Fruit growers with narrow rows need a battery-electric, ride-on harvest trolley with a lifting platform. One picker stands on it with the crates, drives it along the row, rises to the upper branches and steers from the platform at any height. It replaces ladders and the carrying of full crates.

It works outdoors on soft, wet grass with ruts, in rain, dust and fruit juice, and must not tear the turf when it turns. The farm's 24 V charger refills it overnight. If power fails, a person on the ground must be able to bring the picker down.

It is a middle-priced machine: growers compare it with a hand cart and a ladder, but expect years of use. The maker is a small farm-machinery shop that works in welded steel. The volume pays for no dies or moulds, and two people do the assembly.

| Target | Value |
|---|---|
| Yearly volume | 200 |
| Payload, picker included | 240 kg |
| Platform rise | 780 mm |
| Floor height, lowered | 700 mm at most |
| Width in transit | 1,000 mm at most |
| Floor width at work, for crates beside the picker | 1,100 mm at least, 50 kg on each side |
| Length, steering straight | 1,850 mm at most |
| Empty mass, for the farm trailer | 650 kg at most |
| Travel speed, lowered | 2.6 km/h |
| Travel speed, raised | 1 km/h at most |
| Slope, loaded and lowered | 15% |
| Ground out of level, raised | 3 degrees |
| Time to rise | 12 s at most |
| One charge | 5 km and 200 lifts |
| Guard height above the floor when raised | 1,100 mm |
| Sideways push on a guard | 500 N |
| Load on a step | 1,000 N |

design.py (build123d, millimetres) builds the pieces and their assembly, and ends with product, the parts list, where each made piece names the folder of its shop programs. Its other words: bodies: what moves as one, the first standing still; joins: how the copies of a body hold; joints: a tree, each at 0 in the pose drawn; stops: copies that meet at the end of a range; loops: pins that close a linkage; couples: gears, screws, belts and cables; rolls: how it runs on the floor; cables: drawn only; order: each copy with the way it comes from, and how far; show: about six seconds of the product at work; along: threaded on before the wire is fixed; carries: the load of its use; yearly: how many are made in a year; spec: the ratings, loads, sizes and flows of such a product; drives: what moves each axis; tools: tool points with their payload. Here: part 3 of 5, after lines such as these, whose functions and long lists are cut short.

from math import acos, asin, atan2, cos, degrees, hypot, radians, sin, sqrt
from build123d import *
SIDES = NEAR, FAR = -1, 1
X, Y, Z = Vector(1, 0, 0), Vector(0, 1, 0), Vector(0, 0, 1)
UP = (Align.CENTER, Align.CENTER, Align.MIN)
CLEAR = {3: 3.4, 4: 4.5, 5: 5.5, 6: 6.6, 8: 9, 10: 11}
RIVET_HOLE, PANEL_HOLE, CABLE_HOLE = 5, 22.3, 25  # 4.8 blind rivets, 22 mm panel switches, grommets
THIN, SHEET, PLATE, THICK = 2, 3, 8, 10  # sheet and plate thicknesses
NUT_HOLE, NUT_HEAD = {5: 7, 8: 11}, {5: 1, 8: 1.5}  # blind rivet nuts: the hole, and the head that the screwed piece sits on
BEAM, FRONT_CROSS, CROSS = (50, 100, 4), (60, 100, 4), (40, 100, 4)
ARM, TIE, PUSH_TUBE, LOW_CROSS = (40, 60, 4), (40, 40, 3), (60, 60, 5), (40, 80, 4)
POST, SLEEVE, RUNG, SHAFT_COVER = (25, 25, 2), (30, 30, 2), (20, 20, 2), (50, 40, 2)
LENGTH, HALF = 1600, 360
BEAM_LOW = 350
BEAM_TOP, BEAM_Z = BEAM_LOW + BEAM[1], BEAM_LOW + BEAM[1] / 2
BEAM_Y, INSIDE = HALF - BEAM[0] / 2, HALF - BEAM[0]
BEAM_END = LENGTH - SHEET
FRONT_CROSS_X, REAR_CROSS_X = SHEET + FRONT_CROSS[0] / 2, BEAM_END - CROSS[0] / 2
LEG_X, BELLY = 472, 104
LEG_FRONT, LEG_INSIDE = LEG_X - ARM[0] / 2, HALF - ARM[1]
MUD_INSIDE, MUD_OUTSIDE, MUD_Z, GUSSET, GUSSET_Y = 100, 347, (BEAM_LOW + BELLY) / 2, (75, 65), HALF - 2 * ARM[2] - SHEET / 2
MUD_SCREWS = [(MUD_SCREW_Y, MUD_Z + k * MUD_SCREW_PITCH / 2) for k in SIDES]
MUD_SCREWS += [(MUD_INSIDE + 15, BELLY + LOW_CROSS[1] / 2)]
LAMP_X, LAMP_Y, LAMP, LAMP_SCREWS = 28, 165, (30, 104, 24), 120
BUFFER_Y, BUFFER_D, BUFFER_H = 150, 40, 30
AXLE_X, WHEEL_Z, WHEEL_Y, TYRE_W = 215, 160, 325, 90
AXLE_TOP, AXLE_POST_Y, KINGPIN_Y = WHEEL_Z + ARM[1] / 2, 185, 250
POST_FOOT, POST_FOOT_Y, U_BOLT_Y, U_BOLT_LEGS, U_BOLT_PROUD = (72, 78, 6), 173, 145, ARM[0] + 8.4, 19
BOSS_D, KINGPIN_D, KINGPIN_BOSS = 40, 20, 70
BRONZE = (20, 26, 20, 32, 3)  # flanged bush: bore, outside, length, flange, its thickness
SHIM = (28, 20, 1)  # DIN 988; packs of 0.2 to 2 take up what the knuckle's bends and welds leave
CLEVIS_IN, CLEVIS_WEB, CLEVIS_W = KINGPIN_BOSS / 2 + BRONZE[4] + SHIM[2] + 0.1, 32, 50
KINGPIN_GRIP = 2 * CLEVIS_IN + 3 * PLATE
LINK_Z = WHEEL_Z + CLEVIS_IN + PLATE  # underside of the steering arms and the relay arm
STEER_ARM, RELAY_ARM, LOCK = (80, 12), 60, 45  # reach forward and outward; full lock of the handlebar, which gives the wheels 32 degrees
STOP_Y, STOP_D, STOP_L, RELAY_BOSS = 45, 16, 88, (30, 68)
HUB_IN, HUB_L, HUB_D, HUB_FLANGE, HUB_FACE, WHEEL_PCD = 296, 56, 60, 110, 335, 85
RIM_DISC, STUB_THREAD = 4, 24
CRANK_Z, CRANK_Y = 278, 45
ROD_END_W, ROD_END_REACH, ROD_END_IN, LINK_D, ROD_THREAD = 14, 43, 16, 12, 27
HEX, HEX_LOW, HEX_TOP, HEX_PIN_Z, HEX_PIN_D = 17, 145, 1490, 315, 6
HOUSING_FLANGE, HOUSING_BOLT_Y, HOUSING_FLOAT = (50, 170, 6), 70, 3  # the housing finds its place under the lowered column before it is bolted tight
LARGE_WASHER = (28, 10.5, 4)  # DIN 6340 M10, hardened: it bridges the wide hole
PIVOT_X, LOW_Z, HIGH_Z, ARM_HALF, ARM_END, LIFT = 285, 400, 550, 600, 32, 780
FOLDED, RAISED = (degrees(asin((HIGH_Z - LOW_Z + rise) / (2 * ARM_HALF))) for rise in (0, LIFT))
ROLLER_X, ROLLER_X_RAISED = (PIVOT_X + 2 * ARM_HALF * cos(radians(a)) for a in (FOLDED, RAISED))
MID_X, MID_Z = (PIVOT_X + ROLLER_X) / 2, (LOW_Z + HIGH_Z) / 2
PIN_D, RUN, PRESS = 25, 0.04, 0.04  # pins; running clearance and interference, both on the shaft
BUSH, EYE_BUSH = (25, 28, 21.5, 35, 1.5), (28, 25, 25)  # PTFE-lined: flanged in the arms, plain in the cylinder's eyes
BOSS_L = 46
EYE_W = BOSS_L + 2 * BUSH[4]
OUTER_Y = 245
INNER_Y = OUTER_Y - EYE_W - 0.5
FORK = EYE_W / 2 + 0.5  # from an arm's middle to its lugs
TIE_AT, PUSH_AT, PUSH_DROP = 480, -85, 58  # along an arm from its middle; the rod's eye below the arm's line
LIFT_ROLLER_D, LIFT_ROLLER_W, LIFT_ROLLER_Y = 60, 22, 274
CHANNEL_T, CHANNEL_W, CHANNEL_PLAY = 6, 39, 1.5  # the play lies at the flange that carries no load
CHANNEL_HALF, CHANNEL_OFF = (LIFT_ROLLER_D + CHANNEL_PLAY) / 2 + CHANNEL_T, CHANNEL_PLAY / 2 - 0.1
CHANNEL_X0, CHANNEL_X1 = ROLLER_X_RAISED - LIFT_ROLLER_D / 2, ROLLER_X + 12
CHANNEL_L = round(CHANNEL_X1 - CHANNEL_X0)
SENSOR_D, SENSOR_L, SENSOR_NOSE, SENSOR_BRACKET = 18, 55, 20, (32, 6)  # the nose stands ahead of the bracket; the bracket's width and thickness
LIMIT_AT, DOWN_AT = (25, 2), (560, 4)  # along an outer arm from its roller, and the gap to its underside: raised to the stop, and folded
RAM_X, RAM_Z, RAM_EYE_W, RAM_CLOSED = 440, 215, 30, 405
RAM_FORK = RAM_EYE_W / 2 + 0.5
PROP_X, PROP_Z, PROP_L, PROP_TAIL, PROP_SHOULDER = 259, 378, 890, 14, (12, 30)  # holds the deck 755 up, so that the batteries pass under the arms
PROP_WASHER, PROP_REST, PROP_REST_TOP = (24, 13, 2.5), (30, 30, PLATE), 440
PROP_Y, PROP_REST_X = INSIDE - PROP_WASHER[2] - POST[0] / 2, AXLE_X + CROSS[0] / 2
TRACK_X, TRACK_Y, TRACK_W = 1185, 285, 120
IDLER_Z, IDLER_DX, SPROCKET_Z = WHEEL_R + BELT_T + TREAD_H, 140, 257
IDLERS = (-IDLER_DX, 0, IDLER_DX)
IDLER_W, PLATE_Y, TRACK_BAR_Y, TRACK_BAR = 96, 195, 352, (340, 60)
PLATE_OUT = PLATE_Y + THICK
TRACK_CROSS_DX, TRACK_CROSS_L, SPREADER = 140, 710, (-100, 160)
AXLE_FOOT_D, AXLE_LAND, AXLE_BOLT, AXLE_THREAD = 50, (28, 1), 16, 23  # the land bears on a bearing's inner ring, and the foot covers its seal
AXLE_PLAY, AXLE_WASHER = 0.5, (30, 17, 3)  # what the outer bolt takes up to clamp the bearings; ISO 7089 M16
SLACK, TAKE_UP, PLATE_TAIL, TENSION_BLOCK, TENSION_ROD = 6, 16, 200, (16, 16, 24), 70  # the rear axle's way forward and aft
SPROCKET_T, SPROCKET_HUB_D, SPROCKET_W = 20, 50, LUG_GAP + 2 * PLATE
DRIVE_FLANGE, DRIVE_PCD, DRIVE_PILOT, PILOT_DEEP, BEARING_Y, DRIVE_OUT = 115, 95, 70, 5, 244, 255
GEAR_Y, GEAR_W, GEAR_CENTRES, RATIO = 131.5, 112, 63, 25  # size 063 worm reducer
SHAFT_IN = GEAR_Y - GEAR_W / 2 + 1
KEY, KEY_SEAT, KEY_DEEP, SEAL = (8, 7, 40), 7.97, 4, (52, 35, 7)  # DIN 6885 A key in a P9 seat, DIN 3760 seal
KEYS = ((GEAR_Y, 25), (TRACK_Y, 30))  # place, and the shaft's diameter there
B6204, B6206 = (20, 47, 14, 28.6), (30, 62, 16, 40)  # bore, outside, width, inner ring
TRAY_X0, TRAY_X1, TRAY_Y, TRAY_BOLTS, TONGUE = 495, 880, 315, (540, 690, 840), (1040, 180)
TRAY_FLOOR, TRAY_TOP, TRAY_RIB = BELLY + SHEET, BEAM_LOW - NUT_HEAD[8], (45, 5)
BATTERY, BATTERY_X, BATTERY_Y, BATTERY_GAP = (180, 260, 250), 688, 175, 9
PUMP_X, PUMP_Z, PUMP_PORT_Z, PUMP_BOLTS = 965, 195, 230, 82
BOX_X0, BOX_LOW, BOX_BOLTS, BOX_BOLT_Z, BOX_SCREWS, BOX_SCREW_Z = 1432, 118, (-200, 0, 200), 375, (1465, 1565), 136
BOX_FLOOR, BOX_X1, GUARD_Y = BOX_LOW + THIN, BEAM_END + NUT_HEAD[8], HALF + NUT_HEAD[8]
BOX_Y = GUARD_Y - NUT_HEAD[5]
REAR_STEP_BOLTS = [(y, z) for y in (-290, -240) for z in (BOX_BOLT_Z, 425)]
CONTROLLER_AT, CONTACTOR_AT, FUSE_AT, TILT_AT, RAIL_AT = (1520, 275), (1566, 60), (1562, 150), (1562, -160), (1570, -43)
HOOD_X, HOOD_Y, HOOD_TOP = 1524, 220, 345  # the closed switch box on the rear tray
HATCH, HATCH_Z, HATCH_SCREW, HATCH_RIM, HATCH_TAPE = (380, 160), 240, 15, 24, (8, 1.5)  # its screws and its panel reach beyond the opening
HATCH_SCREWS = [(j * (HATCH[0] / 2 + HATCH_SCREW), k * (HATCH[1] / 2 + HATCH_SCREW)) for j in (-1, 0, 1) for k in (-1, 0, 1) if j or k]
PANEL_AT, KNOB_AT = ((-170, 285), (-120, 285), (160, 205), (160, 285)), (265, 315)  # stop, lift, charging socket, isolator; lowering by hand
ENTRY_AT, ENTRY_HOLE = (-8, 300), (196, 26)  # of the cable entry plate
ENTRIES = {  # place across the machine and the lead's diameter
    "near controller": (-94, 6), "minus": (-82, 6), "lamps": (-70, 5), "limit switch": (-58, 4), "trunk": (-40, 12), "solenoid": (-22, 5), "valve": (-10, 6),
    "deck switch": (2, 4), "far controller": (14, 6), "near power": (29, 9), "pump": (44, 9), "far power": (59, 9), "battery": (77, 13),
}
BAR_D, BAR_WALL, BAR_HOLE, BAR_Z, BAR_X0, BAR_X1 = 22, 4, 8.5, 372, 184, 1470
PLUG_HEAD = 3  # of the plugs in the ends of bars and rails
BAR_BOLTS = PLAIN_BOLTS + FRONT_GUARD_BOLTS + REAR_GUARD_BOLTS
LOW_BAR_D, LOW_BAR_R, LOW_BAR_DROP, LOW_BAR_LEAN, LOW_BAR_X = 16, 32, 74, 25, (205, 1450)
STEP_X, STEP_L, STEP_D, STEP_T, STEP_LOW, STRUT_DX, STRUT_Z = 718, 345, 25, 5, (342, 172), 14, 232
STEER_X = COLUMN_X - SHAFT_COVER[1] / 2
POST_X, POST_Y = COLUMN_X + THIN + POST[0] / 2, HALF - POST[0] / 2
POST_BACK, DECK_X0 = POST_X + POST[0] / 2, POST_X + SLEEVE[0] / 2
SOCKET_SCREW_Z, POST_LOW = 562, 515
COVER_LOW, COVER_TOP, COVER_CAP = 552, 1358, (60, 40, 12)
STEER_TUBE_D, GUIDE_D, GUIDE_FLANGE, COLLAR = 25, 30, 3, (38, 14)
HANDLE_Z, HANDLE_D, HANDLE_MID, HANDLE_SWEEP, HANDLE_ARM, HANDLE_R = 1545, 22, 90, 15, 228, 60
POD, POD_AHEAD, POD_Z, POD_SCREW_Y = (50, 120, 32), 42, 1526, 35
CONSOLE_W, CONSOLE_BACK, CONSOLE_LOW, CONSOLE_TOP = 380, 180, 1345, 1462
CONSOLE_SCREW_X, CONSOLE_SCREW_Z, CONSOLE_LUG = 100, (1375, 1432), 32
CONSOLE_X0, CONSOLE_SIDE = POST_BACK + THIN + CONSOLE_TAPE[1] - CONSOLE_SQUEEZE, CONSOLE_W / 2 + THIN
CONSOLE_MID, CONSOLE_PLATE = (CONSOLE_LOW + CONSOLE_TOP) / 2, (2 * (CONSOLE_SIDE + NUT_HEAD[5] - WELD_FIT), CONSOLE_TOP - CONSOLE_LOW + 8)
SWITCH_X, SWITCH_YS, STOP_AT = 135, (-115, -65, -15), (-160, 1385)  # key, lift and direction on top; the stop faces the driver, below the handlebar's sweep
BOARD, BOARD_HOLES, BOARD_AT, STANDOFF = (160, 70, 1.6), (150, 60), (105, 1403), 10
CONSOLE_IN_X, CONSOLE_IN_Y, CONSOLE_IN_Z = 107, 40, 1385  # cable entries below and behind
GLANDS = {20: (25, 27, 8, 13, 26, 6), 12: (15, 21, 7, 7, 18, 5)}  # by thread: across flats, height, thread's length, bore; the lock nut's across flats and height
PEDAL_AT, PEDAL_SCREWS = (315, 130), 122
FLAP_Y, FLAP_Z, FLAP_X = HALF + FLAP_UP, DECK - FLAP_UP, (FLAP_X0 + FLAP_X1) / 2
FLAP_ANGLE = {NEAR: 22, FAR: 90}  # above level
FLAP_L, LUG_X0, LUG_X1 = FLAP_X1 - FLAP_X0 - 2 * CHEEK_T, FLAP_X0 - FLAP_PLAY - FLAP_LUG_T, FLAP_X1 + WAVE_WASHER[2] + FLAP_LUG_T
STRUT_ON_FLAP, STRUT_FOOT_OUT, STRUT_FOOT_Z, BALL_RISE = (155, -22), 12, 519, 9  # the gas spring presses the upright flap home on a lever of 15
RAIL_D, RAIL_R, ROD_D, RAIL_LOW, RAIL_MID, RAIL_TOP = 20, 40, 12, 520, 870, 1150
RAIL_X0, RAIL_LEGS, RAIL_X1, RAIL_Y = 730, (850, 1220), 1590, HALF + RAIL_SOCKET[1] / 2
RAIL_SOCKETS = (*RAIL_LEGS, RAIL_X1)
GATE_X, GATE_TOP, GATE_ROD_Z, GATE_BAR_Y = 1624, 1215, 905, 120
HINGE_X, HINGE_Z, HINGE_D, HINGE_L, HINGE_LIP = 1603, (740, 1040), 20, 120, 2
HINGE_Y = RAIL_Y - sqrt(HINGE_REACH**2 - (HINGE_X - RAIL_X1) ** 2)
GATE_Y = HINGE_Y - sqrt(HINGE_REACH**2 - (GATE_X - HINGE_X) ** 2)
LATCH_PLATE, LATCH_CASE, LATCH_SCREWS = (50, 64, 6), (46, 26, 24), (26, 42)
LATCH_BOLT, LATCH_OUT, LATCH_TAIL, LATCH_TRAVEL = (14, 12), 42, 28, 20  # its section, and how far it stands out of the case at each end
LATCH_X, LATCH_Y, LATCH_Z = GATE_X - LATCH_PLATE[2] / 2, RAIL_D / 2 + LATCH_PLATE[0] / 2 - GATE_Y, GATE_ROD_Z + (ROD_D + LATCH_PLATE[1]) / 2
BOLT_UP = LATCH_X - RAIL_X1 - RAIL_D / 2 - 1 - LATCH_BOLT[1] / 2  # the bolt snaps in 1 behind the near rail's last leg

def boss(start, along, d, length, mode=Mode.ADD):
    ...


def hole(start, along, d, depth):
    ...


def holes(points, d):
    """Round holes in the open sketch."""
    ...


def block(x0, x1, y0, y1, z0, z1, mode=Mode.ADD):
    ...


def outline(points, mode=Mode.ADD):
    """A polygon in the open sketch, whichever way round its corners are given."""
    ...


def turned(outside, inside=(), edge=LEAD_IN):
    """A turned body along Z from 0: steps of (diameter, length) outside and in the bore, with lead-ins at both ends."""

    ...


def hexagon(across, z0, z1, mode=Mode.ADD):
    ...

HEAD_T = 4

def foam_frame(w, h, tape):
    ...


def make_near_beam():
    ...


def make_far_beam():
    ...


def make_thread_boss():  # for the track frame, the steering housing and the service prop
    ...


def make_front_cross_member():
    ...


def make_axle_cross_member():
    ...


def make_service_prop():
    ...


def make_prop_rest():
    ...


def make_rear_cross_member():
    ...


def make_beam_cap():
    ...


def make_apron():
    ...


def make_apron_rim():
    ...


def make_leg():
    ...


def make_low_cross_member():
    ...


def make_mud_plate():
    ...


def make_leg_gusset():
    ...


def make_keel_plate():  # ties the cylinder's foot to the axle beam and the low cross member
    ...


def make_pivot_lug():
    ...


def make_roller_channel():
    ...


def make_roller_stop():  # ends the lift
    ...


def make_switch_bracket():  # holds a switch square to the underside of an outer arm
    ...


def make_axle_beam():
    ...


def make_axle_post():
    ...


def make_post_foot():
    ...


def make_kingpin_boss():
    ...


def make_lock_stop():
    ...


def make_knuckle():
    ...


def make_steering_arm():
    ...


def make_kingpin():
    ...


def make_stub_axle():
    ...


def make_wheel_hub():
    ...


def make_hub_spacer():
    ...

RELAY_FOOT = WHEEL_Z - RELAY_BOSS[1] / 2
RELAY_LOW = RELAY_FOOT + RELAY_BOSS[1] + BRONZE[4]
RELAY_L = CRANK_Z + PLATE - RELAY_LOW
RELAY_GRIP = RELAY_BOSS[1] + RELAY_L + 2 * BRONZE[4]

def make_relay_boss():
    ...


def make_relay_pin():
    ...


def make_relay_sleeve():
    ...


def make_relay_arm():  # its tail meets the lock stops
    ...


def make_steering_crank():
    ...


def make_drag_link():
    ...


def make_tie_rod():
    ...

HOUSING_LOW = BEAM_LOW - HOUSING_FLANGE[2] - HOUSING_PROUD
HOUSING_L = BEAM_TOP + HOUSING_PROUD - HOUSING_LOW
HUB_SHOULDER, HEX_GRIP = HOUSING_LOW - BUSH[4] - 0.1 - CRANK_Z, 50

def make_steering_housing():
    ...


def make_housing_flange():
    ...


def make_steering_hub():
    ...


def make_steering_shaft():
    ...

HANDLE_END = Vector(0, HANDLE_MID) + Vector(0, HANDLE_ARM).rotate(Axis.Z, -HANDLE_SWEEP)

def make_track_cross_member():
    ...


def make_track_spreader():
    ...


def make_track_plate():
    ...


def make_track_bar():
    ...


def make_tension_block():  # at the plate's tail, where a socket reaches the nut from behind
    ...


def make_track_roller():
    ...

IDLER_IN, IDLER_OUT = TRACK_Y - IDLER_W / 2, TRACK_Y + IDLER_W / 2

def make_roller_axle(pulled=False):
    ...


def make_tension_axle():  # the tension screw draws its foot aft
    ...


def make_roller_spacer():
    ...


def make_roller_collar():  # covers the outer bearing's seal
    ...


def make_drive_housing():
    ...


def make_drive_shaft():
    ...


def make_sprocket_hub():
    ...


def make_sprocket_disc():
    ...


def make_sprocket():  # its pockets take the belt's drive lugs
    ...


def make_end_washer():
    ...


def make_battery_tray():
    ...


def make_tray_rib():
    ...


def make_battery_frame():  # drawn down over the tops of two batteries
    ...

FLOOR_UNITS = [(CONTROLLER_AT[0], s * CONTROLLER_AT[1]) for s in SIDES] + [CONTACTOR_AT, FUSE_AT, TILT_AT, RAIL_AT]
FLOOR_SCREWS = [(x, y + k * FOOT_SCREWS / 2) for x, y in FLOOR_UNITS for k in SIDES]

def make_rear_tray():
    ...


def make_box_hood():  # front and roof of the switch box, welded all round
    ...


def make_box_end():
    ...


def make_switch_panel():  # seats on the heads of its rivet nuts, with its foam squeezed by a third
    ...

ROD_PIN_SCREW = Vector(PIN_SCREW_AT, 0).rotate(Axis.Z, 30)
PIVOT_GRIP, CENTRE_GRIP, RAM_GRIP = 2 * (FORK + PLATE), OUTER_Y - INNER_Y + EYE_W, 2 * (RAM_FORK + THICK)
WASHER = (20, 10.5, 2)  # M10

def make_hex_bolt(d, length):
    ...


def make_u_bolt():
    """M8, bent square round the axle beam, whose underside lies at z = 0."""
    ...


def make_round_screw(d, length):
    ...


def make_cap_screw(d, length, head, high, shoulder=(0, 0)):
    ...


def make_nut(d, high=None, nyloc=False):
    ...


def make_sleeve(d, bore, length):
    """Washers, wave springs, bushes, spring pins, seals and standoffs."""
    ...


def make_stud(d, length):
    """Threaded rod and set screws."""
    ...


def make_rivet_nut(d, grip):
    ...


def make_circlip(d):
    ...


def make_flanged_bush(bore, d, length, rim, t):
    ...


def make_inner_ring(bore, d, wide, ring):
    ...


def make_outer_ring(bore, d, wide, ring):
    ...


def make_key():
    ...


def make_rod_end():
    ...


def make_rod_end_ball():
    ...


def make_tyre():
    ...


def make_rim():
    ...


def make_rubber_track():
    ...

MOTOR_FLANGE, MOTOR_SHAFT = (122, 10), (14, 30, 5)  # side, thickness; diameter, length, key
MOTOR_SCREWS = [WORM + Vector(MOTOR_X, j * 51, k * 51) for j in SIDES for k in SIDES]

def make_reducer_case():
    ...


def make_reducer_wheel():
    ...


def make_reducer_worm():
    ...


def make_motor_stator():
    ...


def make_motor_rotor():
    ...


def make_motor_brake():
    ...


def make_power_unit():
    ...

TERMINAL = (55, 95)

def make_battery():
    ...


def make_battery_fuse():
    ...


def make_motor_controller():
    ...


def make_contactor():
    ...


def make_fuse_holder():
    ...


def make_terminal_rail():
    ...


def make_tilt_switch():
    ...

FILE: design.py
def make_proximity_switch():
    behind = -SENSOR_NOSE - SENSOR_BRACKET[1]
    with BuildPart() as switch:
        boss((0, 0, 0), -Z, SENSOR_D, SENSOR_L)
        hexagon(24, behind - 4, behind)
    return switch.part


def operator(collar, high):
    boss((0, 0, 0), Z, collar, high)
    boss((0, 0, 0), -Z, 22, 14)  # M22 x 1.5


def make_stop_button():
    with BuildPart() as button:
        boss(Z * 20, Z, 40, 19)
        fillet(button.edges().sort_by(Axis.Z)[-1], 9)
        boss((0, 0, 0), Z, 18, 20)
        operator(29.5, 11)
    return button.part


KEY_GRIP = (22, 3, 32)


def make_selector(grip=(27, 8, 25)):
    with BuildPart() as selector:
        Box(*grip, align=UP)
        fillet(selector.edges().filter_by(Axis.Z), 0.4 * grip[1])
        operator(30, 9)
    return selector.part


def make_charging_socket():
    with BuildPart() as plug:
        operator(36, 14)
        with Locations(Z * 14), PolarLocations(7, 3):
            Hole(2.5, 12)
    return plug.part


def make_contact_block():
    with BuildPart() as contacts:
        boss((0, 0, 0), -Z, 29, 14)
        block(-15, 15, -19, 19, -14, -45)
        hole((0, 0, 0), -Z, 22, 13)
        with Locations(-Z * 45), GridLocations(16, 26, 2, 2):
            Cylinder(3, 6, mode=Mode.SUBTRACT)  # terminal screws
    return contacts.part


ISOLATOR_STUDS = [Vector(-40, k * 15, -35) for k in (1, -1)]  # from the battery, to the contactor


def make_isolator_body():
    with BuildPart() as body:
        boss((0, 0, 0), -Z, 55, 48)
        fillet(body.edges().sort_by(Axis.Z)[0], 4)
        hole((0, 0, 0), -Z, 22, 13)
        for tip in ISOLATOR_STUDS:
            boss(tip, X, 10, 25)
    return body.part


def make_lowering_knob():
    with BuildPart() as knob:
        turned([(10, 16), (28, 12)], edge=2)
        operator(29, 4)
        boss((0, 0, 0), -Z, 9, 30)  # the Bowden cable's ferrule
    return knob.part


def make_foot_switch():
    with BuildPart() as switch:
        with BuildSketch():
            RectangleRounded(PEDAL_SCREWS + 14, 80, 6)
            holes([(k * PEDAL_SCREWS / 2, 0) for k in SIDES], CLEAR[4])
        extrude(amount=3)
        with BuildSketch(Plane.XZ):
            outline([(-53, 3), (53, 3), (53, 24), (-53, 34)])
        extrude(amount=38, both=True)
    return switch.part


def make_lamp():
    w, long, high = LAMP
    with BuildPart() as lamp:
        block(-w / 2, w / 2, -long / 2, long / 2, -high, 0)
        fillet(lamp.edges().filter_by(Axis.X), 4)
        block(-8, 8, -LAMP_SCREWS / 2 - 7, LAMP_SCREWS / 2 + 7, -3, 0)
        for k in range(6):
            hole((-w / 2, (k - 2.5) * 16, -high / 2 - 1), X, 13, 4)  # reflectors
        for k in SIDES:
            hole((0, k * LAMP_SCREWS / 2, 0), -Z, CLEAR[4], 3)
    return lamp.part


def make_pod():
    with BuildPart() as pod:
        with BuildSketch():
            RectangleRounded(*POD[:2], 18)
        extrude(amount=POD[2])
        fillet(pod.edges().group_by(Axis.Z)[-1], 8)
        block(-13, 13, -38, 38, POD[2] - 1, POD[2], Mode.SUBTRACT)  # display
        for s in SIDES:
            hole((0, s * POD_SCREW_Y, 0), Z, 5, 12)
    return pod.part


GRIP_L = 120


def make_tube_plug(bore):
    with BuildPart() as plug:
        turned([(RAIL_D, PLUG_HEAD), (bore + 0.5, 12)], edge=1)
    return plug.part


def make_grip(bore):
    with BuildPart() as grip:
        turned([(42, 6), (32, GRIP_L - 10), (36, 8)], edge=1.5)
        hole((0, 0, 0), Z, bore, GRIP_L)
    return grip.part


def make_brake_lever():
    with BuildPart() as lever:
        boss(-Z * 36, Z, 46, 36)  # switch housing
        fillet(lever.edges().filter_by(GeomType.CIRCLE), 5)
        with BuildSketch(Plane.XZ):
            outline([(15, -32), (48, -32), (56, -5), (58, 40), (72, 112), (64, 114), (48, 42), (42, -2), (15, -6)])
        extrude(amount=6, both=True)
        hole(-Z * 36, Z, HANDLE_D, 36)
    return lever.part


def make_buffer():
    with BuildPart() as buffer:
        boss((0, 0, 0), Z, BUFFER_D, BUFFER_H)
        boss((0, 0, 0), -Z, 8, 23)
    return buffer.part


def make_grommet(t, lip):
    with BuildPart() as grommet:
        turned([(CABLE_HOLE + 2 * lip, 2), (CABLE_HOLE, t), (CABLE_HOLE + 6, 2)], [(19, t + 4)], edge=0)
    return grommet.part


def make_gland(d):
    across, high, length, bore, _, _ = GLANDS[d]
    with BuildPart() as gland:
        boss((0, 0, 0), Z, 0.96 * across, high)
        fillet(gland.edges().sort_by(Axis.Z)[-1], 0.2 * across)
        hexagon(across, 0, 0.64 * high)
        boss((0, 0, 0), -Z, d, length)
        hole(Z * high, -Z, bore, high + length)
    return gland.part


def make_gland_nut(d):
    *_, across, high = GLANDS[d]
    with BuildPart() as nut:
        hexagon(across, -high, 0)
        hole((0, 0, 0), -Z, d, high)
    return nut.part


def make_entry_plate():
    """Its flange lies on z = 0; its barb snaps in behind the wall."""
    w, h = ENTRY_HOLE
    with BuildPart() as plate:
        for beyond, low, t in ((7, 0, 4), (0, -THIN, THIN), (0.8, -THIN - 3, 3)):
            with BuildSketch(Plane.XY.offset(low)):
                RectangleRounded(w + 2 * beyond, h + 2 * beyond, 4 + beyond)
            extrude(amount=t)
        for y, d in ENTRIES.values():
            hole((y - ENTRY_AT[0], 0, 4), -Z, d + 0.5, THIN + 7)
    return plate.part


def make_ball_stud():
    with BuildPart() as stud:
        hexagon(8, 0, 3)
        boss(-Z * 10, Z, 6, 10)
        boss((0, 0, 0), Z, 4.3, BALL_RISE)
        with Locations(Z * BALL_RISE):
            Sphere(4)
    return stud.part


def ball_socket():
    boss(-Z * 2.4, Z, 13, 8)
    boss(X * 5, X, 8, 11)
    Sphere(4.1, mode=Mode.SUBTRACT)


def make_gas_spring_tube():
    with BuildPart() as tube:
        boss(X * 16, X, 15, 110)
        fillet(tube.edges().filter_by(GeomType.CIRCLE), 2)
        hole(X * 126, -X, 6.2, 106)
        ball_socket()
    return tube.part


def make_gas_spring_rod():
    with BuildPart() as rod:
        boss(X * 16, X, 6, 107)
        ball_socket()
    return rod.part


def make_hinge_half(pin):
    """Its weld lip points along X. The pin's head is held in the upper half, whose closing spring is not drawn"""
    way, play = (-Z, 0) if pin else (Z, 0.1)
    with BuildPart() as half:
        boss((0, 0, 0), way, HINGE_D, HINGE_L / 2)
        fillet(half.edges().filter_by(GeomType.CIRCLE).sort_by(Axis.Z)[0 if pin else -1], 6)
        block(0, HINGE_D / 2 + HINGE_LIP, -2, 2, 0, way.Z * (HINGE_L / 2 - 8))
        boss((0, 0, 0), Z, 10 + 2 * play, 45, Mode.ADD if pin else Mode.SUBTRACT)
        boss(Z * (44 - play), Z, 14 + 2 * play, 4 + 2 * play, Mode.ADD if pin else Mode.SUBTRACT)
    return half.part


def make_latch_case():
    """The bolt shoots along X; its spring is not drawn"""
    long, wide, high = LATCH_CASE
    with BuildPart() as case:
        with BuildSketch():
            RectangleRounded(long, LATCH_PLATE[1] - 6, 4)
            holes([spot.position for spot in GridLocations(*LATCH_SCREWS, 2, 2)], CLEAR[5])
        extrude(amount=THIN)
        block(-long / 2, long / 2, -wide / 2, wide / 2, 0, high)
        with Locations(Z * BOLT_UP):
            Box(long, LATCH_BOLT[0] + 0.3, LATCH_BOLT[1] + 0.3, mode=Mode.SUBTRACT)
    return case.part


def make_latch_bolt():
    """Its bevel rides over the rail's leg as the gate shuts; the knob on its tail faces the deck."""
    wide, t = LATCH_BOLT
    tip, tail, low = LATCH_CASE[0] / 2 + LATCH_OUT, -LATCH_CASE[0] / 2 - LATCH_TAIL, BOLT_UP - t / 2
    with BuildPart() as bolt:
        with BuildSketch(Plane.XZ):
            outline([(tail, low), (tip - t, low), (tip, low + t - 1), (tip, low + t), (tail, low + t)])
        extrude(amount=wide / 2, both=True)
        boss((tail + wide / 2, 0, low + t), Z, 8, 16)
        with Locations((tail + wide / 2, 0, low + t + 22)):
            Sphere(10)
        block(-LATCH_CASE[0] / 2 - 3, -LATCH_CASE[0] / 2, -wide / 2 - 2, wide / 2 + 2, low, low + t)  # ends the throw
        block(LATCH_CASE[0] / 2 + LATCH_TRAVEL, LATCH_CASE[0] / 2 + LATCH_TRAVEL + 2, -3, 3, low + t, low + t + 2)  # ends the draw
    return bolt.part


# ---------------------------------------------------------------- where the pieces stand
def at(origin, x=X, z=Z):
    return Plane(Vector(origin), x_dir=x, z_dir=z).location


def along(origin, way):
    """A round piece with its axis along `way`."""
    return at(origin, X if abs(way.X) < 0.9 else Y, way)


def lengthwise(x, y, z, t=0):
    """A plate of thickness t that stands along the machine, centred on y."""
    return at((x, y + t / 2, z), X, -Y)


def crosswise(x, y, z, s=FAR, t=0):
    """A plate of thickness t that stands across the machine, centred on x, and points to side s."""
    return at((x - s * t / 2, y, z), s * Y, s * X)


def each(piece, places):
    return [place * piece for place in places]


def pins(seats):
    """Headed pins; a seat is the place of the face under the head."""
    return [seat * Pos(0, 0, -HEAD_T) for seat in seats]


def clips(seats, grip):
    return [seat * Pos(0, 0, grip + 0.25) for seat in seats]


def both_ends(places, length):
    """Flanged bushes in the two ends of each boss."""
    return [place * end for place in places for end in (Rot(180, 0, 0), Pos(0, 0, length))]


# Steering
KNUCKLES = [at((AXLE_X, s * KINGPIN_Y, WHEEL_Z), s * X) for s in SIDES]
KINGPIN_BOSSES = [Pos(AXLE_X, s * KINGPIN_Y, WHEEL_Z - KINGPIN_BOSS / 2) for s in SIDES]
KINGPIN_SEATS = [along((AXLE_X, s * KINGPIN_Y, LINK_Z + PLATE), -Z) for s in SIDES]
RELAY_SEAT = [Pos(AXLE_X, 0, RELAY_FOOT)]
HOUSING_BOLTS = [along((STEER_X, s * HOUSING_BOLT_Y, BEAM_LOW - HOUSING_FLANGE[2]), -Z) for s in SIDES]
HUBS = [along((AXLE_X, s * HUB_IN, WHEEL_Z), s * Y) for s in SIDES]
HUB_BEARINGS = [hub * Pos(0, 0, z) for hub in HUBS for z in (0, HUB_L - B6204[2])]
BALL_OFF = ROD_END_W / 2 + WASHER[2]  # from a lever's face to the ball's centre
BALL_Z = CRANK_Z + PLATE + BALL_OFF
TIE_Z = {NEAR: LINK_Z + PLATE + BALL_OFF, FAR: LINK_Z - BALL_OFF}  # one rod lies on the arms, the other under them
LINKS = [(Vector(STEER_X, s * CRANK_Y, BALL_Z), Vector(AXLE_X, s * CRANK_Y, BALL_Z)) for s in SIDES]
LINKS += [(Vector(AXLE_X - RELAY_ARM, 0, TIE_Z[s]), Vector(AXLE_X - STEER_ARM[0], s * (KINGPIN_Y + STEER_ARM[1]), TIE_Z[s])) for s in SIDES]
ROD_ENDS = [at(a, b - a) for link_ends in LINKS for a, b in (link_ends, link_ends[::-1])]
ON_ROD = [end * at((0, 0, 0), Y, X) for end in ROD_ENDS]
LINK_BOLTS = [end * Pos(0, 0, ROD_END_W / 2) for end in ROD_ENDS[:4] + ROD_ENDS[5:6]] + [ROD_ENDS[7] * Pos(0, 0, BALL_OFF + PLATE)]
RELAY_BOLT = ROD_ENDS[4] * Pos(0, 0, ROD_END_W / 2)
LINK_NUTS = [bolt * along((0, 0, -ROD_END_W - WASHER[2] - PLATE), -Z) for bolt in LINK_BOLTS] + [RELAY_BOLT * along((0, 0, -4 * BALL_OFF + 2 * WASHER[2] - PLATE), -Z)]
LINK_WASHERS = [end * Pos(0, 0, -BALL_OFF if k < 6 else ROD_END_W / 2) for k, end in enumerate(ROD_ENDS)]
HANDLE_WAYS = [Vector(0, s).rotate(Axis.Z, -s * HANDLE_SWEEP) for s in SIDES]
GRIPS = [at(Vector(STEER_X + HANDLE_END.X, s * HANDLE_END.Y, HANDLE_Z) - way * GRIP_L, s * Z.cross(way), way) for s, way in zip(SIDES, HANDLE_WAYS)]
POD_X, GUIDE_TOP = STEER_X - POD_AHEAD, COVER_TOP + COVER_CAP[2] + GUIDE_FLANGE

# Tracks
GEARMOTORS = [Pos(TRACK_X, s * GEAR_Y, SPROCKET_Z) for s in SIDES]
SHAFTS = [at((TRACK_X, 0, SPROCKET_Z), Z, s * Y) for s in SIDES]
SPROCKET_Y = TRACK_Y - SPROCKET_W / 2
SPROCKETS = [shaft * Pos(0, 0, SPROCKET_Y) for shaft in SHAFTS]
SHAFT_ENDS = [shaft * end for shaft in SHAFTS for end in (along((0, 0, SHAFT_IN - 1), -Z), Pos(0, 0, SPROCKET_Y + SPROCKET_W))]
AXLES = [along((TRACK_X + dx, 0, IDLER_Z), s * Y) for s in SIDES for dx in IDLERS]
ROLLER_BEARINGS = [axle * Pos(0, 0, TRACK_Y + k * (IDLER_W - B6204[2]) / 2 - B6204[2] / 2) for axle in AXLES for k in SIDES]
TENSIONERS = [at((TRACK_X + PLATE_TAIL, s * (PLATE_OUT + TENSION_BLOCK[1] / 2), IDLER_Z), Z, X) for s in SIDES]  # on the back of each block
TENSION_PROUD = 20  # of the screw, behind its block

# Scissor
MIDDLE = Pos(MID_X, 0, MID_Z)
INNER, OUTER = MIDDLE * Rot(0, -FOLDED, 0), MIDDLE * Rot(0, FOLDED, 0)
FRAMES = ((INNER, INNER_Y), (OUTER, OUTER_Y))
ARM_BOSSES = [frame * along((x, s * y - BOSS_L / 2, 0), Y) for frame, y in FRAMES for s in SIDES for x in (-ARM_HALF, 0)]
STUBS = [frame * along((ARM_HALF, s * (y - BOSS_L / 2), 0), s * Y) for frame, y in FRAMES for s in SIDES]
ROLLER_SEATS = [along((ROLLER_X, s * LIFT_ROLLER_Y, z), s * Y) for z in (HIGH_Z, LOW_Z) for s in SIDES]
PIVOTS = ((INNER_Y, LOW_Z), (OUTER_Y, HIGH_Z))  # on the chassis, on the deck
PIVOT_SEATS = [at((PIVOT_X, s * (y - FORK - PLATE), z), -X, s * Y) for y, z in PIVOTS for s in SIDES]
CENTRE_SEATS = [along((MID_X, s * (INNER_Y - EYE_W / 2), MID_Z), s * Y) for s in SIDES]
RAM_FOOT = Vector(RAM_X, 0, RAM_Z)
RAM_EYE, RAM_EYE_RAISED = ((Pos(PIVOT_X, 0, LOW_Z) * Rot(0, -a, 0) * Pos(ARM_HALF + PUSH_AT, 0, -PUSH_DROP)).position for a in (FOLDED, RAISED))
RAM_WAY, STROKE = (RAM_EYE - RAM_FOOT).normalized(), (RAM_EYE_RAISED - RAM_FOOT).length - (RAM_EYE - RAM_FOOT).length
RAM_UNDER = Y.cross(RAM_WAY)
BARREL = at(RAM_FOOT, RAM_WAY, RAM_UNDER)
RAM_EYES = ((RAM_FOOT, -X), (RAM_EYE, Vector(ROD_PIN_SCREW.X, 0, ROD_PIN_SCREW.Y).rotate(Axis.Y, -FOLDED)))  # each with the side on which its pin is locked
RAM_SEATS = [at(eye - Y * RAM_GRIP / 2, side, Y) for eye, side in RAM_EYES]
SENSORS = [
    Pos(x, s * OUTER_Y, LOW_Z) * Rot(0, angle, 0) * at((-reach, 0, -ARM[1] / 2 - gap), s * X)
    for s, x, angle, (reach, gap) in ((NEAR, ROLLER_X_RAISED, RAISED, LIMIT_AT), (FAR, ROLLER_X, FOLDED, DOWN_AT))
]
PROP_SEAT = along((PROP_X, INSIDE, PROP_Z), -Y)
TO_STOP = Vector(CHANNEL_X0 - PLATE - PROP_X, LOW_Z + CHANNEL_OFF + CHANNEL_HALF - PROP_Z)
TO_REST = Vector(PROP_REST_X + PROP_REST[2] - PROP_X, PROP_REST_TOP - PROP_Z)
# Stowed, the prop lies on the far roller stop; swung up past upright, it leans on its rest under the deck's cross member.
PROP_STOWED, PROP_UP = (degrees(atan2(edge.Y, edge.X) + k * asin(POST[1] / 2 / edge.length)) for edge, k in ((TO_STOP, 1), (TO_REST, -1)))

# Rivet nuts
TRAY_NUTS = [along((x, s * BEAM_Y, BEAM_LOW), -Z) for s in SIDES for x in TRAY_BOLTS]
BAR_NUTS = [along((x, s * HALF, BAR_Z), s * Y) for s in SIDES for x in BAR_BOLTS]
BOX_NUTS = [along((BEAM_END, y, BOX_BOLT_Z), X) for y in BOX_BOLTS]
BUFFER_NUTS = [Pos(REAR_CROSS_X, s * BUFFER_Y, BEAM_TOP) for s in SIDES]
REAR_STEP_NUTS = [along((BEAM_END, y, z), X) for y, z in REAR_STEP_BOLTS]
SHEET_NUTS = [along((x, s * BOX_Y, BOX_SCREW_Z), s * Y) for s in SIDES for x in BOX_SCREWS]
SHEET_NUTS += [along((CONSOLE_SCREW_X, s * CONSOLE_SIDE, z), s * Y) for s in SIDES for z in CONSOLE_SCREW_Z]
SHEET_NUTS += [along((BOX_X1 + THIN, y, HATCH_Z + z), X) for y, z in HATCH_SCREWS]

# Electrics
BATTERIES = [Pos(BATTERY_X + k * (BATTERY[0] + BATTERY_GAP) / 2, s * BATTERY_Y, TRAY_FLOOR) for s in SIDES for k in SIDES]
BATTERY_TOP = TRAY_FLOOR + BATTERY[2]
HATCH_SEAT = along((BOX_X1 + THIN + NUT_HEAD[5], 0, HATCH_Z), X)
PANEL = [HATCH_SEAT * Pos(y, z - HATCH_Z, THIN) for y, z in PANEL_AT]
KNOB = along((BOX_X1 + THIN, *KNOB_AT), X)
DECK_STOP = along((CONSOLE_BACK, *STOP_AT), X)
CONSOLE_FRONT = crosswise(POST_BACK, 0, CONSOLE_MID)
TRUNK_GLAND = along((CONSOLE_IN_X, 0, CONSOLE_LOW), -Z)
LEAD_GLANDS = [along((CONSOLE_IN_X, CONSOLE_IN_Y, CONSOLE_LOW), -Z), along((CONSOLE_BACK, 0, CONSOLE_IN_Z), X)]
MAIN_FUSE = BATTERIES[0] * Pos(*TERMINAL, BATTERY[2] + 22)
DESK = [Pos(SWITCH_X, y, CONSOLE_TOP) for y in SWITCH_YS]
BOARD_X = CONSOLE_BACK - STANDOFF

# Flaps, rails and gate
FLAPS = [at((FLAP_X, s * FLAP_Y, FLAP_Z), s * X) * Rot(FLAP_ANGLE[s], 0, 0) for s in SIDES]
STUD_FEET = [Vector(LUG_X0, s * (FLAP_Y + STRUT_FOOT_OUT), STRUT_FOOT_Z) for s in SIDES]
STUD_HEADS = [(flap * Pos(s * (LUG_X0 - FLAP_X), *STRUT_ON_FLAP)).position for s, flap in zip(SIDES, FLAPS)]
POST_CLAMPS = [along((POST_X - POST[0] / 2, s * POST_Y, SOCKET_SCREW_Z), -X) for s in SIDES]
RAIL_CLAMPS = [along((x, s * (RAIL_Y + RAIL_D / 2), SOCKET_SCREW_Z), s * Y) for s in SIDES for x in RAIL_SOCKETS]
CLAMP_BOLT, SOCKET_OUT = 16, 2.5  # bolt's length without its point; from the post to the socket's outside
HINGE_TO_RAIL, HINGE_TO_GATE = Vector(RAIL_X1 - HINGE_X, RAIL_Y - HINGE_Y), Vector(GATE_X - HINGE_X, GATE_Y - HINGE_Y)
LATCH_AT = at((LATCH_X, LATCH_Y, LATCH_Z), -Y, -X)
LOW_BAR_WAYS = [Vector(0, s * sin(radians(LOW_BAR_LEAN)), -cos(radians(LOW_BAR_LEAN))) for s in SIDES]

if __name__ == "__main__":
    assembly = Compound(children=[
        Pos(LENGTH / 2, -BEAM_Y, BEAM_Z) * make_near_beam(),  # Near beam-1
        Pos(LENGTH / 2, BEAM_Y, BEAM_Z) * make_far_beam(),  # Far beam-1

        *each(make_thread_boss(), [Pos(TRACK_X + k * TRACK_CROSS_DX, s * BEAM_Y, BEAM_LOW) for s in SIDES for k in SIDES] + [along(PROP_SEAT.position, Y)]),  # Thread boss
        *each(make_thread_boss(), [Pos(STEER_X, s * HOUSING_BOLT_Y, BEAM_LOW) for s in SIDES]),  # Thread boss
        at((FRONT_CROSS_X, 0, BEAM_Z), Y) * make_front_cross_member(),  # Front cross member-1
        at((AXLE_X, 0, BEAM_Z), Y) * make_axle_cross_member(),  # Axle cross member-1
        at((REAR_CROSS_X, 0, BEAM_Z), Y) * make_rear_cross_member(),  # Rear cross member-1
        *each(make_beam_cap(), [crosswise(BEAM_END, s * BEAM_Y, BEAM_Z) for s in SIDES]),  # Beam cap
        crosswise(0, 0, BEAM_LOW) * make_apron(),  # Apron-1
        crosswise(SHEET, 0, BEAM_TOP) * make_apron_rim(),  # Apron rim-1
        *each(make_leg(), [at((LEG_X, s * (HALF - ARM[1] / 2), MUD_Z), s * Z, s * Y) for s in SIDES]),  # Leg
        at((LEG_X, 0, BELLY + LOW_CROSS[1] / 2), Y) * make_low_cross_member(),  # Low cross member-1
        *each(make_mud_plate(), [crosswise(LEG_FRONT - SHEET / 2, 0, MUD_Z, s, SHEET) for s in SIDES]),  # Mud plate
        *each(make_round_screw(6, 12), [along((LEG_FRONT - SHEET, s * y, z), -X) for s in SIDES for y, z in MUD_SCREWS]),  # Mud plate screw
        *each(make_leg_gusset(), [lengthwise(LEG_FRONT, s * GUSSET_Y, BEAM_LOW, SHEET) for s in SIDES]),  # Leg gusset
        *each(make_keel_plate(), [lengthwise(RAM_X, s * (RAM_FORK + THICK / 2), RAM_Z, THICK) for s in SIDES]),  # Keel plate
        *each(make_pivot_lug(), [lengthwise(PIVOT_X, s * (INNER_Y + k * (FORK + PLATE / 2)), LOW_Z, PLATE) for s in SIDES for k in SIDES]),  # Pivot lug
        *each(make_roller_channel(), [at((CHANNEL_X0 + CHANNEL_L / 2, s * INSIDE, LOW_Z + CHANNEL_OFF), -s * X) for s in SIDES]),  # Roller channel
        *each(make_roller_stop(), [crosswise(CHANNEL_X0 - PLATE / 2, s * (INSIDE - CHANNEL_W / 2), LOW_Z + CHANNEL_OFF, s, PLATE) for s in SIDES]),  # Roller stop
        *each(make_switch_bracket(), [nose * Pos(0, 0, -SENSOR_NOSE - SENSOR_BRACKET[1]) for nose in SENSORS]),  # Switch bracket
        at((AXLE_X, 0, WHEEL_Z), Y) * make_axle_beam(),  # Axle beam-1
        *each(make_axle_post(), [at((AXLE_X, s * AXLE_POST_Y, (BEAM_LOW + AXLE_TOP + POST_FOOT[2]) / 2), Z, Y) for s in SIDES]),  # Axle post
        *each(make_post_foot(), [at((AXLE_X, s * POST_FOOT_Y, AXLE_TOP), s * X) for s in SIDES]),  # Post foot
        *each(make_u_bolt(), [Pos(AXLE_X, s * U_BOLT_Y, AXLE_TOP - ARM[1]) for s in SIDES]),  # U bolt
        *each(make_nut(8, nyloc=True), [Pos(AXLE_X + k * U_BOLT_LEGS / 2, s * U_BOLT_Y, AXLE_TOP + POST_FOOT[2]) for s in SIDES for k in SIDES]),  # U bolt nut
        *each(make_kingpin_boss(), KINGPIN_BOSSES),  # Kingpin boss
        *each(make_relay_boss(), RELAY_SEAT),  # Relay boss
        *each(make_lock_stop(), [at((AXLE_X, s * STOP_Y, AXLE_TOP - ARM[1] + STOP_L / 2), Z, Y) for s in SIDES]),  # Lock stop
        Pos(STEER_X, 0, HOUSING_LOW) * make_steering_housing(),  # Steering housing-1
        Pos(STEER_X, 0, BEAM_LOW - HOUSING_FLANGE[2]) * make_housing_flange(),  # Housing flange-1
        *each(make_sleeve(*LARGE_WASHER), HOUSING_BOLTS),  # Housing washer
        *each(make_hex_bolt(10, 25), [seat * Pos(0, 0, LARGE_WASHER[2]) for seat in HOUSING_BOLTS]),  # Housing bolt
        crosswise(PROP_REST_X, PROP_Y - 3, PROP_REST_TOP - PROP_REST[1] / 2) * make_prop_rest(),  # Prop rest-1
        Pos(PROP_X, PROP_Y, PROP_Z) * Rot(0, -PROP_STOWED, 0) * Pos(X * (PROP_L - PROP_TAIL) / 2) * make_service_prop(),  # Service prop-1
        PROP_SEAT * make_sleeve(*PROP_WASHER),  # Prop washer-1
        PROP_SEAT * Pos(0, 0, PROP_WASHER[2] + POST[0]) * make_sleeve(20, 13, 2),  # Small prop washer-1
        PROP_SEAT * make_cap_screw(10, 16, 18, 8, PROP_SHOULDER),  # Prop screw-1
        *each(make_rivet_nut(8, BEAM[2]), TRAY_NUTS + BAR_NUTS + BOX_NUTS + BUFFER_NUTS + REAR_STEP_NUTS),  # Frame rivet nut
        *each(make_buffer(), [nut * Pos(0, 0, NUT_HEAD[8]) for nut in BUFFER_NUTS]),  # Buffer
        SENSORS[0] * make_proximity_switch(),  # Limit switch-1
        SENSORS[1] * make_proximity_switch(),  # Deck switch-1
        *each(make_lamp(), [Pos(LAMP_X, s * LAMP_Y, BEAM_LOW) for s in SIDES]),  # Lamp
        *each(make_round_screw(4, 10), [along((LAMP_X, s * LAMP_Y + k * LAMP_SCREWS / 2, BEAM_LOW - SHEET), -Z) for s in SIDES for k in SIDES]),  # Lamp screw

        *each(make_flanged_bush(*BUSH), both_ends([Pos(STEER_X, 0, HOUSING_LOW)], HOUSING_L)),  # Steering bush
        Pos(STEER_X, 0, CRANK_Z) * make_steering_hub(),  # Steering hub-1
        *each(make_steering_crank(), [Pos(x, 0, CRANK_Z) for x in (STEER_X, AXLE_X)]),  # Steering crank
        *each(make_circlip(PIN_D), clips([Pos(STEER_X, 0, CRANK_Z + HUB_SHOULDER)], HOUSING_L + 2 * BUSH[4])),  # Hub circlip
        Pos(STEER_X, 0, HEX_LOW) * make_steering_shaft(),  # Steering shaft-1
        along((STEER_X, -BOSS_D / 2, HEX_PIN_Z), Y) * make_sleeve(HEX_PIN_D, 3.6, BOSS_D),  # Spring pin-1
        Pos(AXLE_X, 0, RELAY_LOW) * make_relay_sleeve(),  # Relay sleeve-1
        Pos(AXLE_X, 0, LINK_Z) * make_relay_arm(),  # Relay arm-1
        *each(make_relay_pin(), pins(RELAY_SEAT)),  # Relay pin
        *each(make_flanged_bush(*BRONZE), both_ends(KINGPIN_BOSSES, KINGPIN_BOSS) + both_ends([Pos(AXLE_X, 0, RELAY_LOW)], RELAY_L)),  # Bronze bush
        *each(make_knuckle(), KNUCKLES),  # Knuckle
        *each(make_sleeve(*SHIM), [end * Pos(0, 0, BRONZE[4]) for end in both_ends(KINGPIN_BOSSES, KINGPIN_BOSS)]),  # Kingpin shim
        *each(make_stub_axle(), [knuckle * along((0, CLEVIS_WEB, 0), Y) for knuckle in KNUCKLES]),  # Stub axle
        *each(make_steering_arm(), [at((AXLE_X, s * KINGPIN_Y, LINK_Z), (-STEER_ARM[0], s * STEER_ARM[1], 0)) for s in SIDES]),  # Steering arm
        *each(make_kingpin(), pins(KINGPIN_SEATS)),  # Kingpin
        *each(make_circlip(KINGPIN_D), clips(KINGPIN_SEATS, KINGPIN_GRIP) + clips(RELAY_SEAT, RELAY_GRIP)),  # Kingpin circlip
        *each(make_drag_link(), [end * Pos(0, 0, ROD_END_REACH - ROD_END_IN) for end in ON_ROD[0:4:2]]),  # Drag link
        *each(make_tie_rod(), [end * Pos(0, 0, ROD_END_REACH - ROD_END_IN) for end in ON_ROD[4::2]]),  # Tie rod
        *each(make_rod_end(), ROD_ENDS),  # Rod end
        *each(make_rod_end_ball(), ROD_ENDS),  # Rod end ball
        *each(make_nut(10, 5), [end * Pos(0, 0, ROD_END_REACH) for end in ON_ROD]),  # Jam nut
        *each(make_round_screw(10, 40), LINK_BOLTS),  # Link bolt
        RELAY_BOLT * make_round_screw(10, 55),  # Relay bolt-1
        *each(make_nut(10, nyloc=True), LINK_NUTS),  # Link nut
        *each(make_sleeve(*WASHER), LINK_WASHERS),  # Link washer
        *each(make_wheel_hub(), HUBS),  # Wheel hub
        *each(make_hub_spacer(), [hub * Pos(0, 0, B6204[2]) for hub in HUBS]),  # Hub spacer
        *each(make_inner_ring(*B6204), HUB_BEARINGS + ROLLER_BEARINGS),  # Wheel bearing inner ring
        *each(make_outer_ring(*B6204), HUB_BEARINGS + ROLLER_BEARINGS),  # Wheel bearing outer ring
        *each(make_sleeve(*AXLE_WASHER), [hub * Pos(0, 0, HUB_L) for hub in HUBS]),  # Axle washer
        *each(make_nut(16, nyloc=True), [hub * Pos(0, 0, HUB_L + AXLE_WASHER[2]) for hub in HUBS]),  # Axle nut
        *each(make_rim(), [hub * Pos(0, 0, WHEEL_Y - HUB_IN) for hub in HUBS]),  # Rim
        *each(make_tyre(), [along((AXLE_X, s * WHEEL_Y, WHEEL_Z), Y) for s in SIDES]),  # Tyre
        *each(make_hex_bolt(10, 16), [hub * Pos(0, 0, HUB_FACE + RIM_DISC - HUB_IN) * spot for hub in HUBS for spot in PolarLocations(WHEEL_PCD / 2, 4)]),  # Wheel bolt

        *each(make_track_cross_member(), [at((TRACK_X + k * TRACK_CROSS_DX, 0, BEAM_LOW - ARM[1] / 2), Y) for k in SIDES]),  # Track cross member
        *each(make_cap_screw(10, 20, 16, 10), [along((TRACK_X + k * TRACK_CROSS_DX, s * BEAM_Y, BEAM_LOW - ARM[2]), -Z) for k in SIDES for s in SIDES]),  # Subframe bolt
        *each(make_track_plate(), [lengthwise(TRACK_X, s * (PLATE_Y + THICK / 2), SPROCKET_Z, THICK) for s in SIDES]),  # Track plate
        at((TRACK_X + SPREADER[0], 0, SPREADER[1]), Y) * make_track_spreader(),  # Track spreader-1
        *each(make_track_bar(), [lengthwise(TRACK_X, s * (TRACK_BAR_Y + PLATE / 2), IDLER_Z, PLATE) for s in SIDES]),  # Track bar
        *each(make_tension_block(), [Pos(back.position - X * TENSION_BLOCK[0] / 2) for back in TENSIONERS]),  # Tension block
        *each(make_stud(8, TENSION_ROD), [back * Pos(0, 0, TENSION_PROUD) for back in TENSIONERS]),  # Tension screw
        *each(make_nut(8, nyloc=True), TENSIONERS),  # Tension nut
        *each(make_roller_axle(), [axle * Pos(0, 0, PLATE_OUT) for axle in AXLES[0:2] + AXLES[3:5]]),  # Roller axle
        *each(make_tension_axle(), [axle * Pos(0, 0, PLATE_OUT) for axle in AXLES[2::3]]),  # Tension axle
        *each(make_track_roller(), [axle * Pos(0, 0, IDLER_IN) for axle in AXLES]),  # Track roller
        *each(make_roller_spacer(), [axle * Pos(0, 0, IDLER_IN + B6204[2]) for axle in AXLES]),  # Roller spacer
        *each(make_roller_collar(), [axle * along((0, 0, TRACK_BAR_Y), -Z) for axle in AXLES]),  # Roller collar
        *each(make_sleeve(*AXLE_WASHER), [axle * along((0, 0, PLATE_Y), -Z) for axle in AXLES]),  # Inner axle washer
        *each(make_hex_bolt(AXLE_BOLT, 30), [axle * along((0, 0, PLATE_Y - AXLE_WASHER[2]), -Z) for axle in AXLES]),  # Inner axle bolt
        *each(make_hex_bolt(10, 25), [axle * Pos(0, 0, TRACK_BAR_Y + PLATE) for axle in AXLES]),  # Outer axle bolt
        *each(make_drive_housing(), [shaft * Pos(0, 0, PLATE_OUT - PILOT_DEEP) for shaft in SHAFTS]),  # Drive housing
        *each(make_inner_ring(*B6206), [shaft * Pos(0, 0, BEARING_Y - B6206[2]) for shaft in SHAFTS]),  # Drive bearing inner ring
        *each(make_outer_ring(*B6206), [shaft * Pos(0, 0, BEARING_Y - B6206[2]) for shaft in SHAFTS]),  # Drive bearing outer ring
        *each(make_sleeve(*SEAL), [shaft * Pos(0, 0, DRIVE_OUT - SEAL[2] - 1) for shaft in SHAFTS]),  # Shaft seal
        *each(make_drive_shaft(), [shaft * Pos(0, 0, SHAFT_IN) for shaft in SHAFTS]),  # Drive shaft
        *each(make_key(), [shaft * Pos(d / 2 - KEY_DEEP, 0, y) for shaft in SHAFTS for y, d in KEYS]),  # Key
        *each(make_sprocket_hub(), SPROCKETS),  # Sprocket hub
        *each(make_sprocket_disc(), [sprocket * Pos(0, 0, z) for sprocket in SPROCKETS for z in (0, SPROCKET_W - PLATE)]),  # Sprocket disc
        *each(make_sprocket(), [sprocket * Pos(0, 0, (SPROCKET_W - SPROCKET_T) / 2) for sprocket in SPROCKETS]),  # Sprocket
        *each(make_end_washer(), SHAFT_ENDS),  # End washer
        *each(make_hex_bolt(10, 25), [end * Pos(0, 0, STEP_T) for end in SHAFT_ENDS]),  # End bolt
        *each(make_cap_screw(8, 35, 13, 8), [shaft * Pos(0, 0, PLATE_OUT + THICK) * spot for shaft in SHAFTS for spot in PolarLocations(DRIVE_PCD / 2, 4, 45)]),  # Reducer screw
        *each(make_reducer_case(), GEARMOTORS),  # Reducer case
        *each(make_reducer_wheel(), GEARMOTORS),  # Reducer wheel
        *each(make_reducer_worm(), GEARMOTORS),  # Reducer worm
        *each(make_motor_stator(), GEARMOTORS),  # Motor stator
        *each(make_motor_rotor(), GEARMOTORS),  # Motor rotor
        *each(make_motor_brake(), GEARMOTORS),  # Motor brake
        *each(make_cap_screw(6, 20, 10, 6), [motor * along(spot + X * MOTOR_FLANGE[1], X) for motor in GEARMOTORS for spot in MOTOR_SCREWS]),  # Motor screw
        *each(make_rubber_track(), [lengthwise(TRACK_X, s * TRACK_Y, SPROCKET_Z) for s in SIDES]),  # Rubber track

        Pos((TRAY_X0 + TRAY_X1) / 2, 0, BELLY) * make_battery_tray(),  # Battery tray-1
        *each(make_tray_rib(), [crosswise(x, 0, TRAY_FLOOR) for x in (TRAY_X0, TRAY_X1 - TRAY_RIB[1])]),  # Tray rib
        *each(make_hex_bolt(8, 20), [nut * Pos(0, 0, NUT_HEAD[8] + t) for nuts, t in ((TRAY_NUTS, SHEET), (BOX_NUTS, THIN)) for nut in nuts]),  # Tray bolt
        *each(make_battery(), BATTERIES),  # Battery
        MAIN_FUSE * make_battery_fuse(),  # Battery fuse-1
        *each(make_stud(8, 280), [Pos(BATTERY_X, s * BATTERY_Y, BATTERY_TOP + 16) for s in SIDES]),  # Battery rod
        *each(make_battery_frame(), [Pos(BATTERY_X, s * BATTERY_Y, BATTERY_TOP) for s in SIDES]),  # Battery frame
        *each(make_nut(8, nyloc=True), [along((BATTERY_X, s * BATTERY_Y, z), way) for z, way in ((BELLY, -Z), (BATTERY_TOP + SHEET, Z)) for s in SIDES]),  # Battery nut
        Pos(PUMP_X, 0, TRAY_FLOOR) * make_power_unit(),  # Power unit-1
        *each(make_hex_bolt(10, 20), [along((PUMP_X + k * PUMP_BOLTS / 2, 0, BELLY), -Z) for k in SIDES]),  # Power unit bolt
        Pos(BOX_X0, 0, BOX_LOW) * make_rear_tray(),  # Rear tray-1
        Pos(HOOD_X, 0, BOX_FLOOR) * make_box_hood(),  # Box hood-1
        *each(make_box_end(), [lengthwise(HOOD_X, s * (HOOD_Y + THIN / 2), BOX_FLOOR, THIN) for s in SIDES]),  # Box end
        along((HOOD_X, *ENTRY_AT), -X) * make_entry_plate(),  # Entry plate-1
        HATCH_SEAT * make_switch_panel(),  # Switch panel-1
        HATCH_SEAT * Pos(0, 0, -HATCH_TAPE[1]) * foam_frame(*(side + 2 * HATCH_TAPE[0] + 2 for side in HATCH), HATCH_TAPE),  # Hatch tape-1
        *each(make_motor_controller(), [Pos(*spot, BOX_FLOOR) for spot in FLOOR_UNITS[:2]]),  # Motor controller
        Pos(*CONTACTOR_AT, BOX_FLOOR) * make_contactor(),  # Contactor-1
        Pos(*FUSE_AT, BOX_FLOOR) * make_fuse_holder(),  # Fuse holder-1
        Pos(*TILT_AT, BOX_FLOOR) * make_tilt_switch(),  # Tilt switch-1
        Pos(*RAIL_AT, BOX_FLOOR) * make_terminal_rail(),  # Terminal rail-1
        *each(make_round_screw(5, 12), [along((x, y, BOX_LOW), -Z) for x, y in FLOOR_SCREWS]),  # Floor screw
        *each(make_stop_button(), [PANEL[0], DECK_STOP]),  # Stop button
        PANEL[1] * make_selector(KEY_GRIP),  # Ground switch-1
        PANEL[2] * make_charging_socket(),  # Charging socket-1
        PANEL[3] * make_selector((50, 12, 34)),  # Isolator handle-1
        PANEL[3] * Pos(0, 0, -THIN) * make_isolator_body(),  # Isolator-1
        KNOB * make_lowering_knob(),  # Lowering knob-1
        KNOB * Pos(0, 0, -THIN - 8) * make_sleeve(29, 22, 8),  # Ring nut-1
        DESK[0] * make_selector(KEY_GRIP),  # Key switch-1
        DESK[1] * make_selector(),  # Lift switch-1
        DESK[2] * make_selector(),  # Direction switch-1
        *each(make_contact_block(), [place * Pos(0, 0, -THIN) for place in PANEL[:3] + [DECK_STOP] + DESK]),  # Contact block
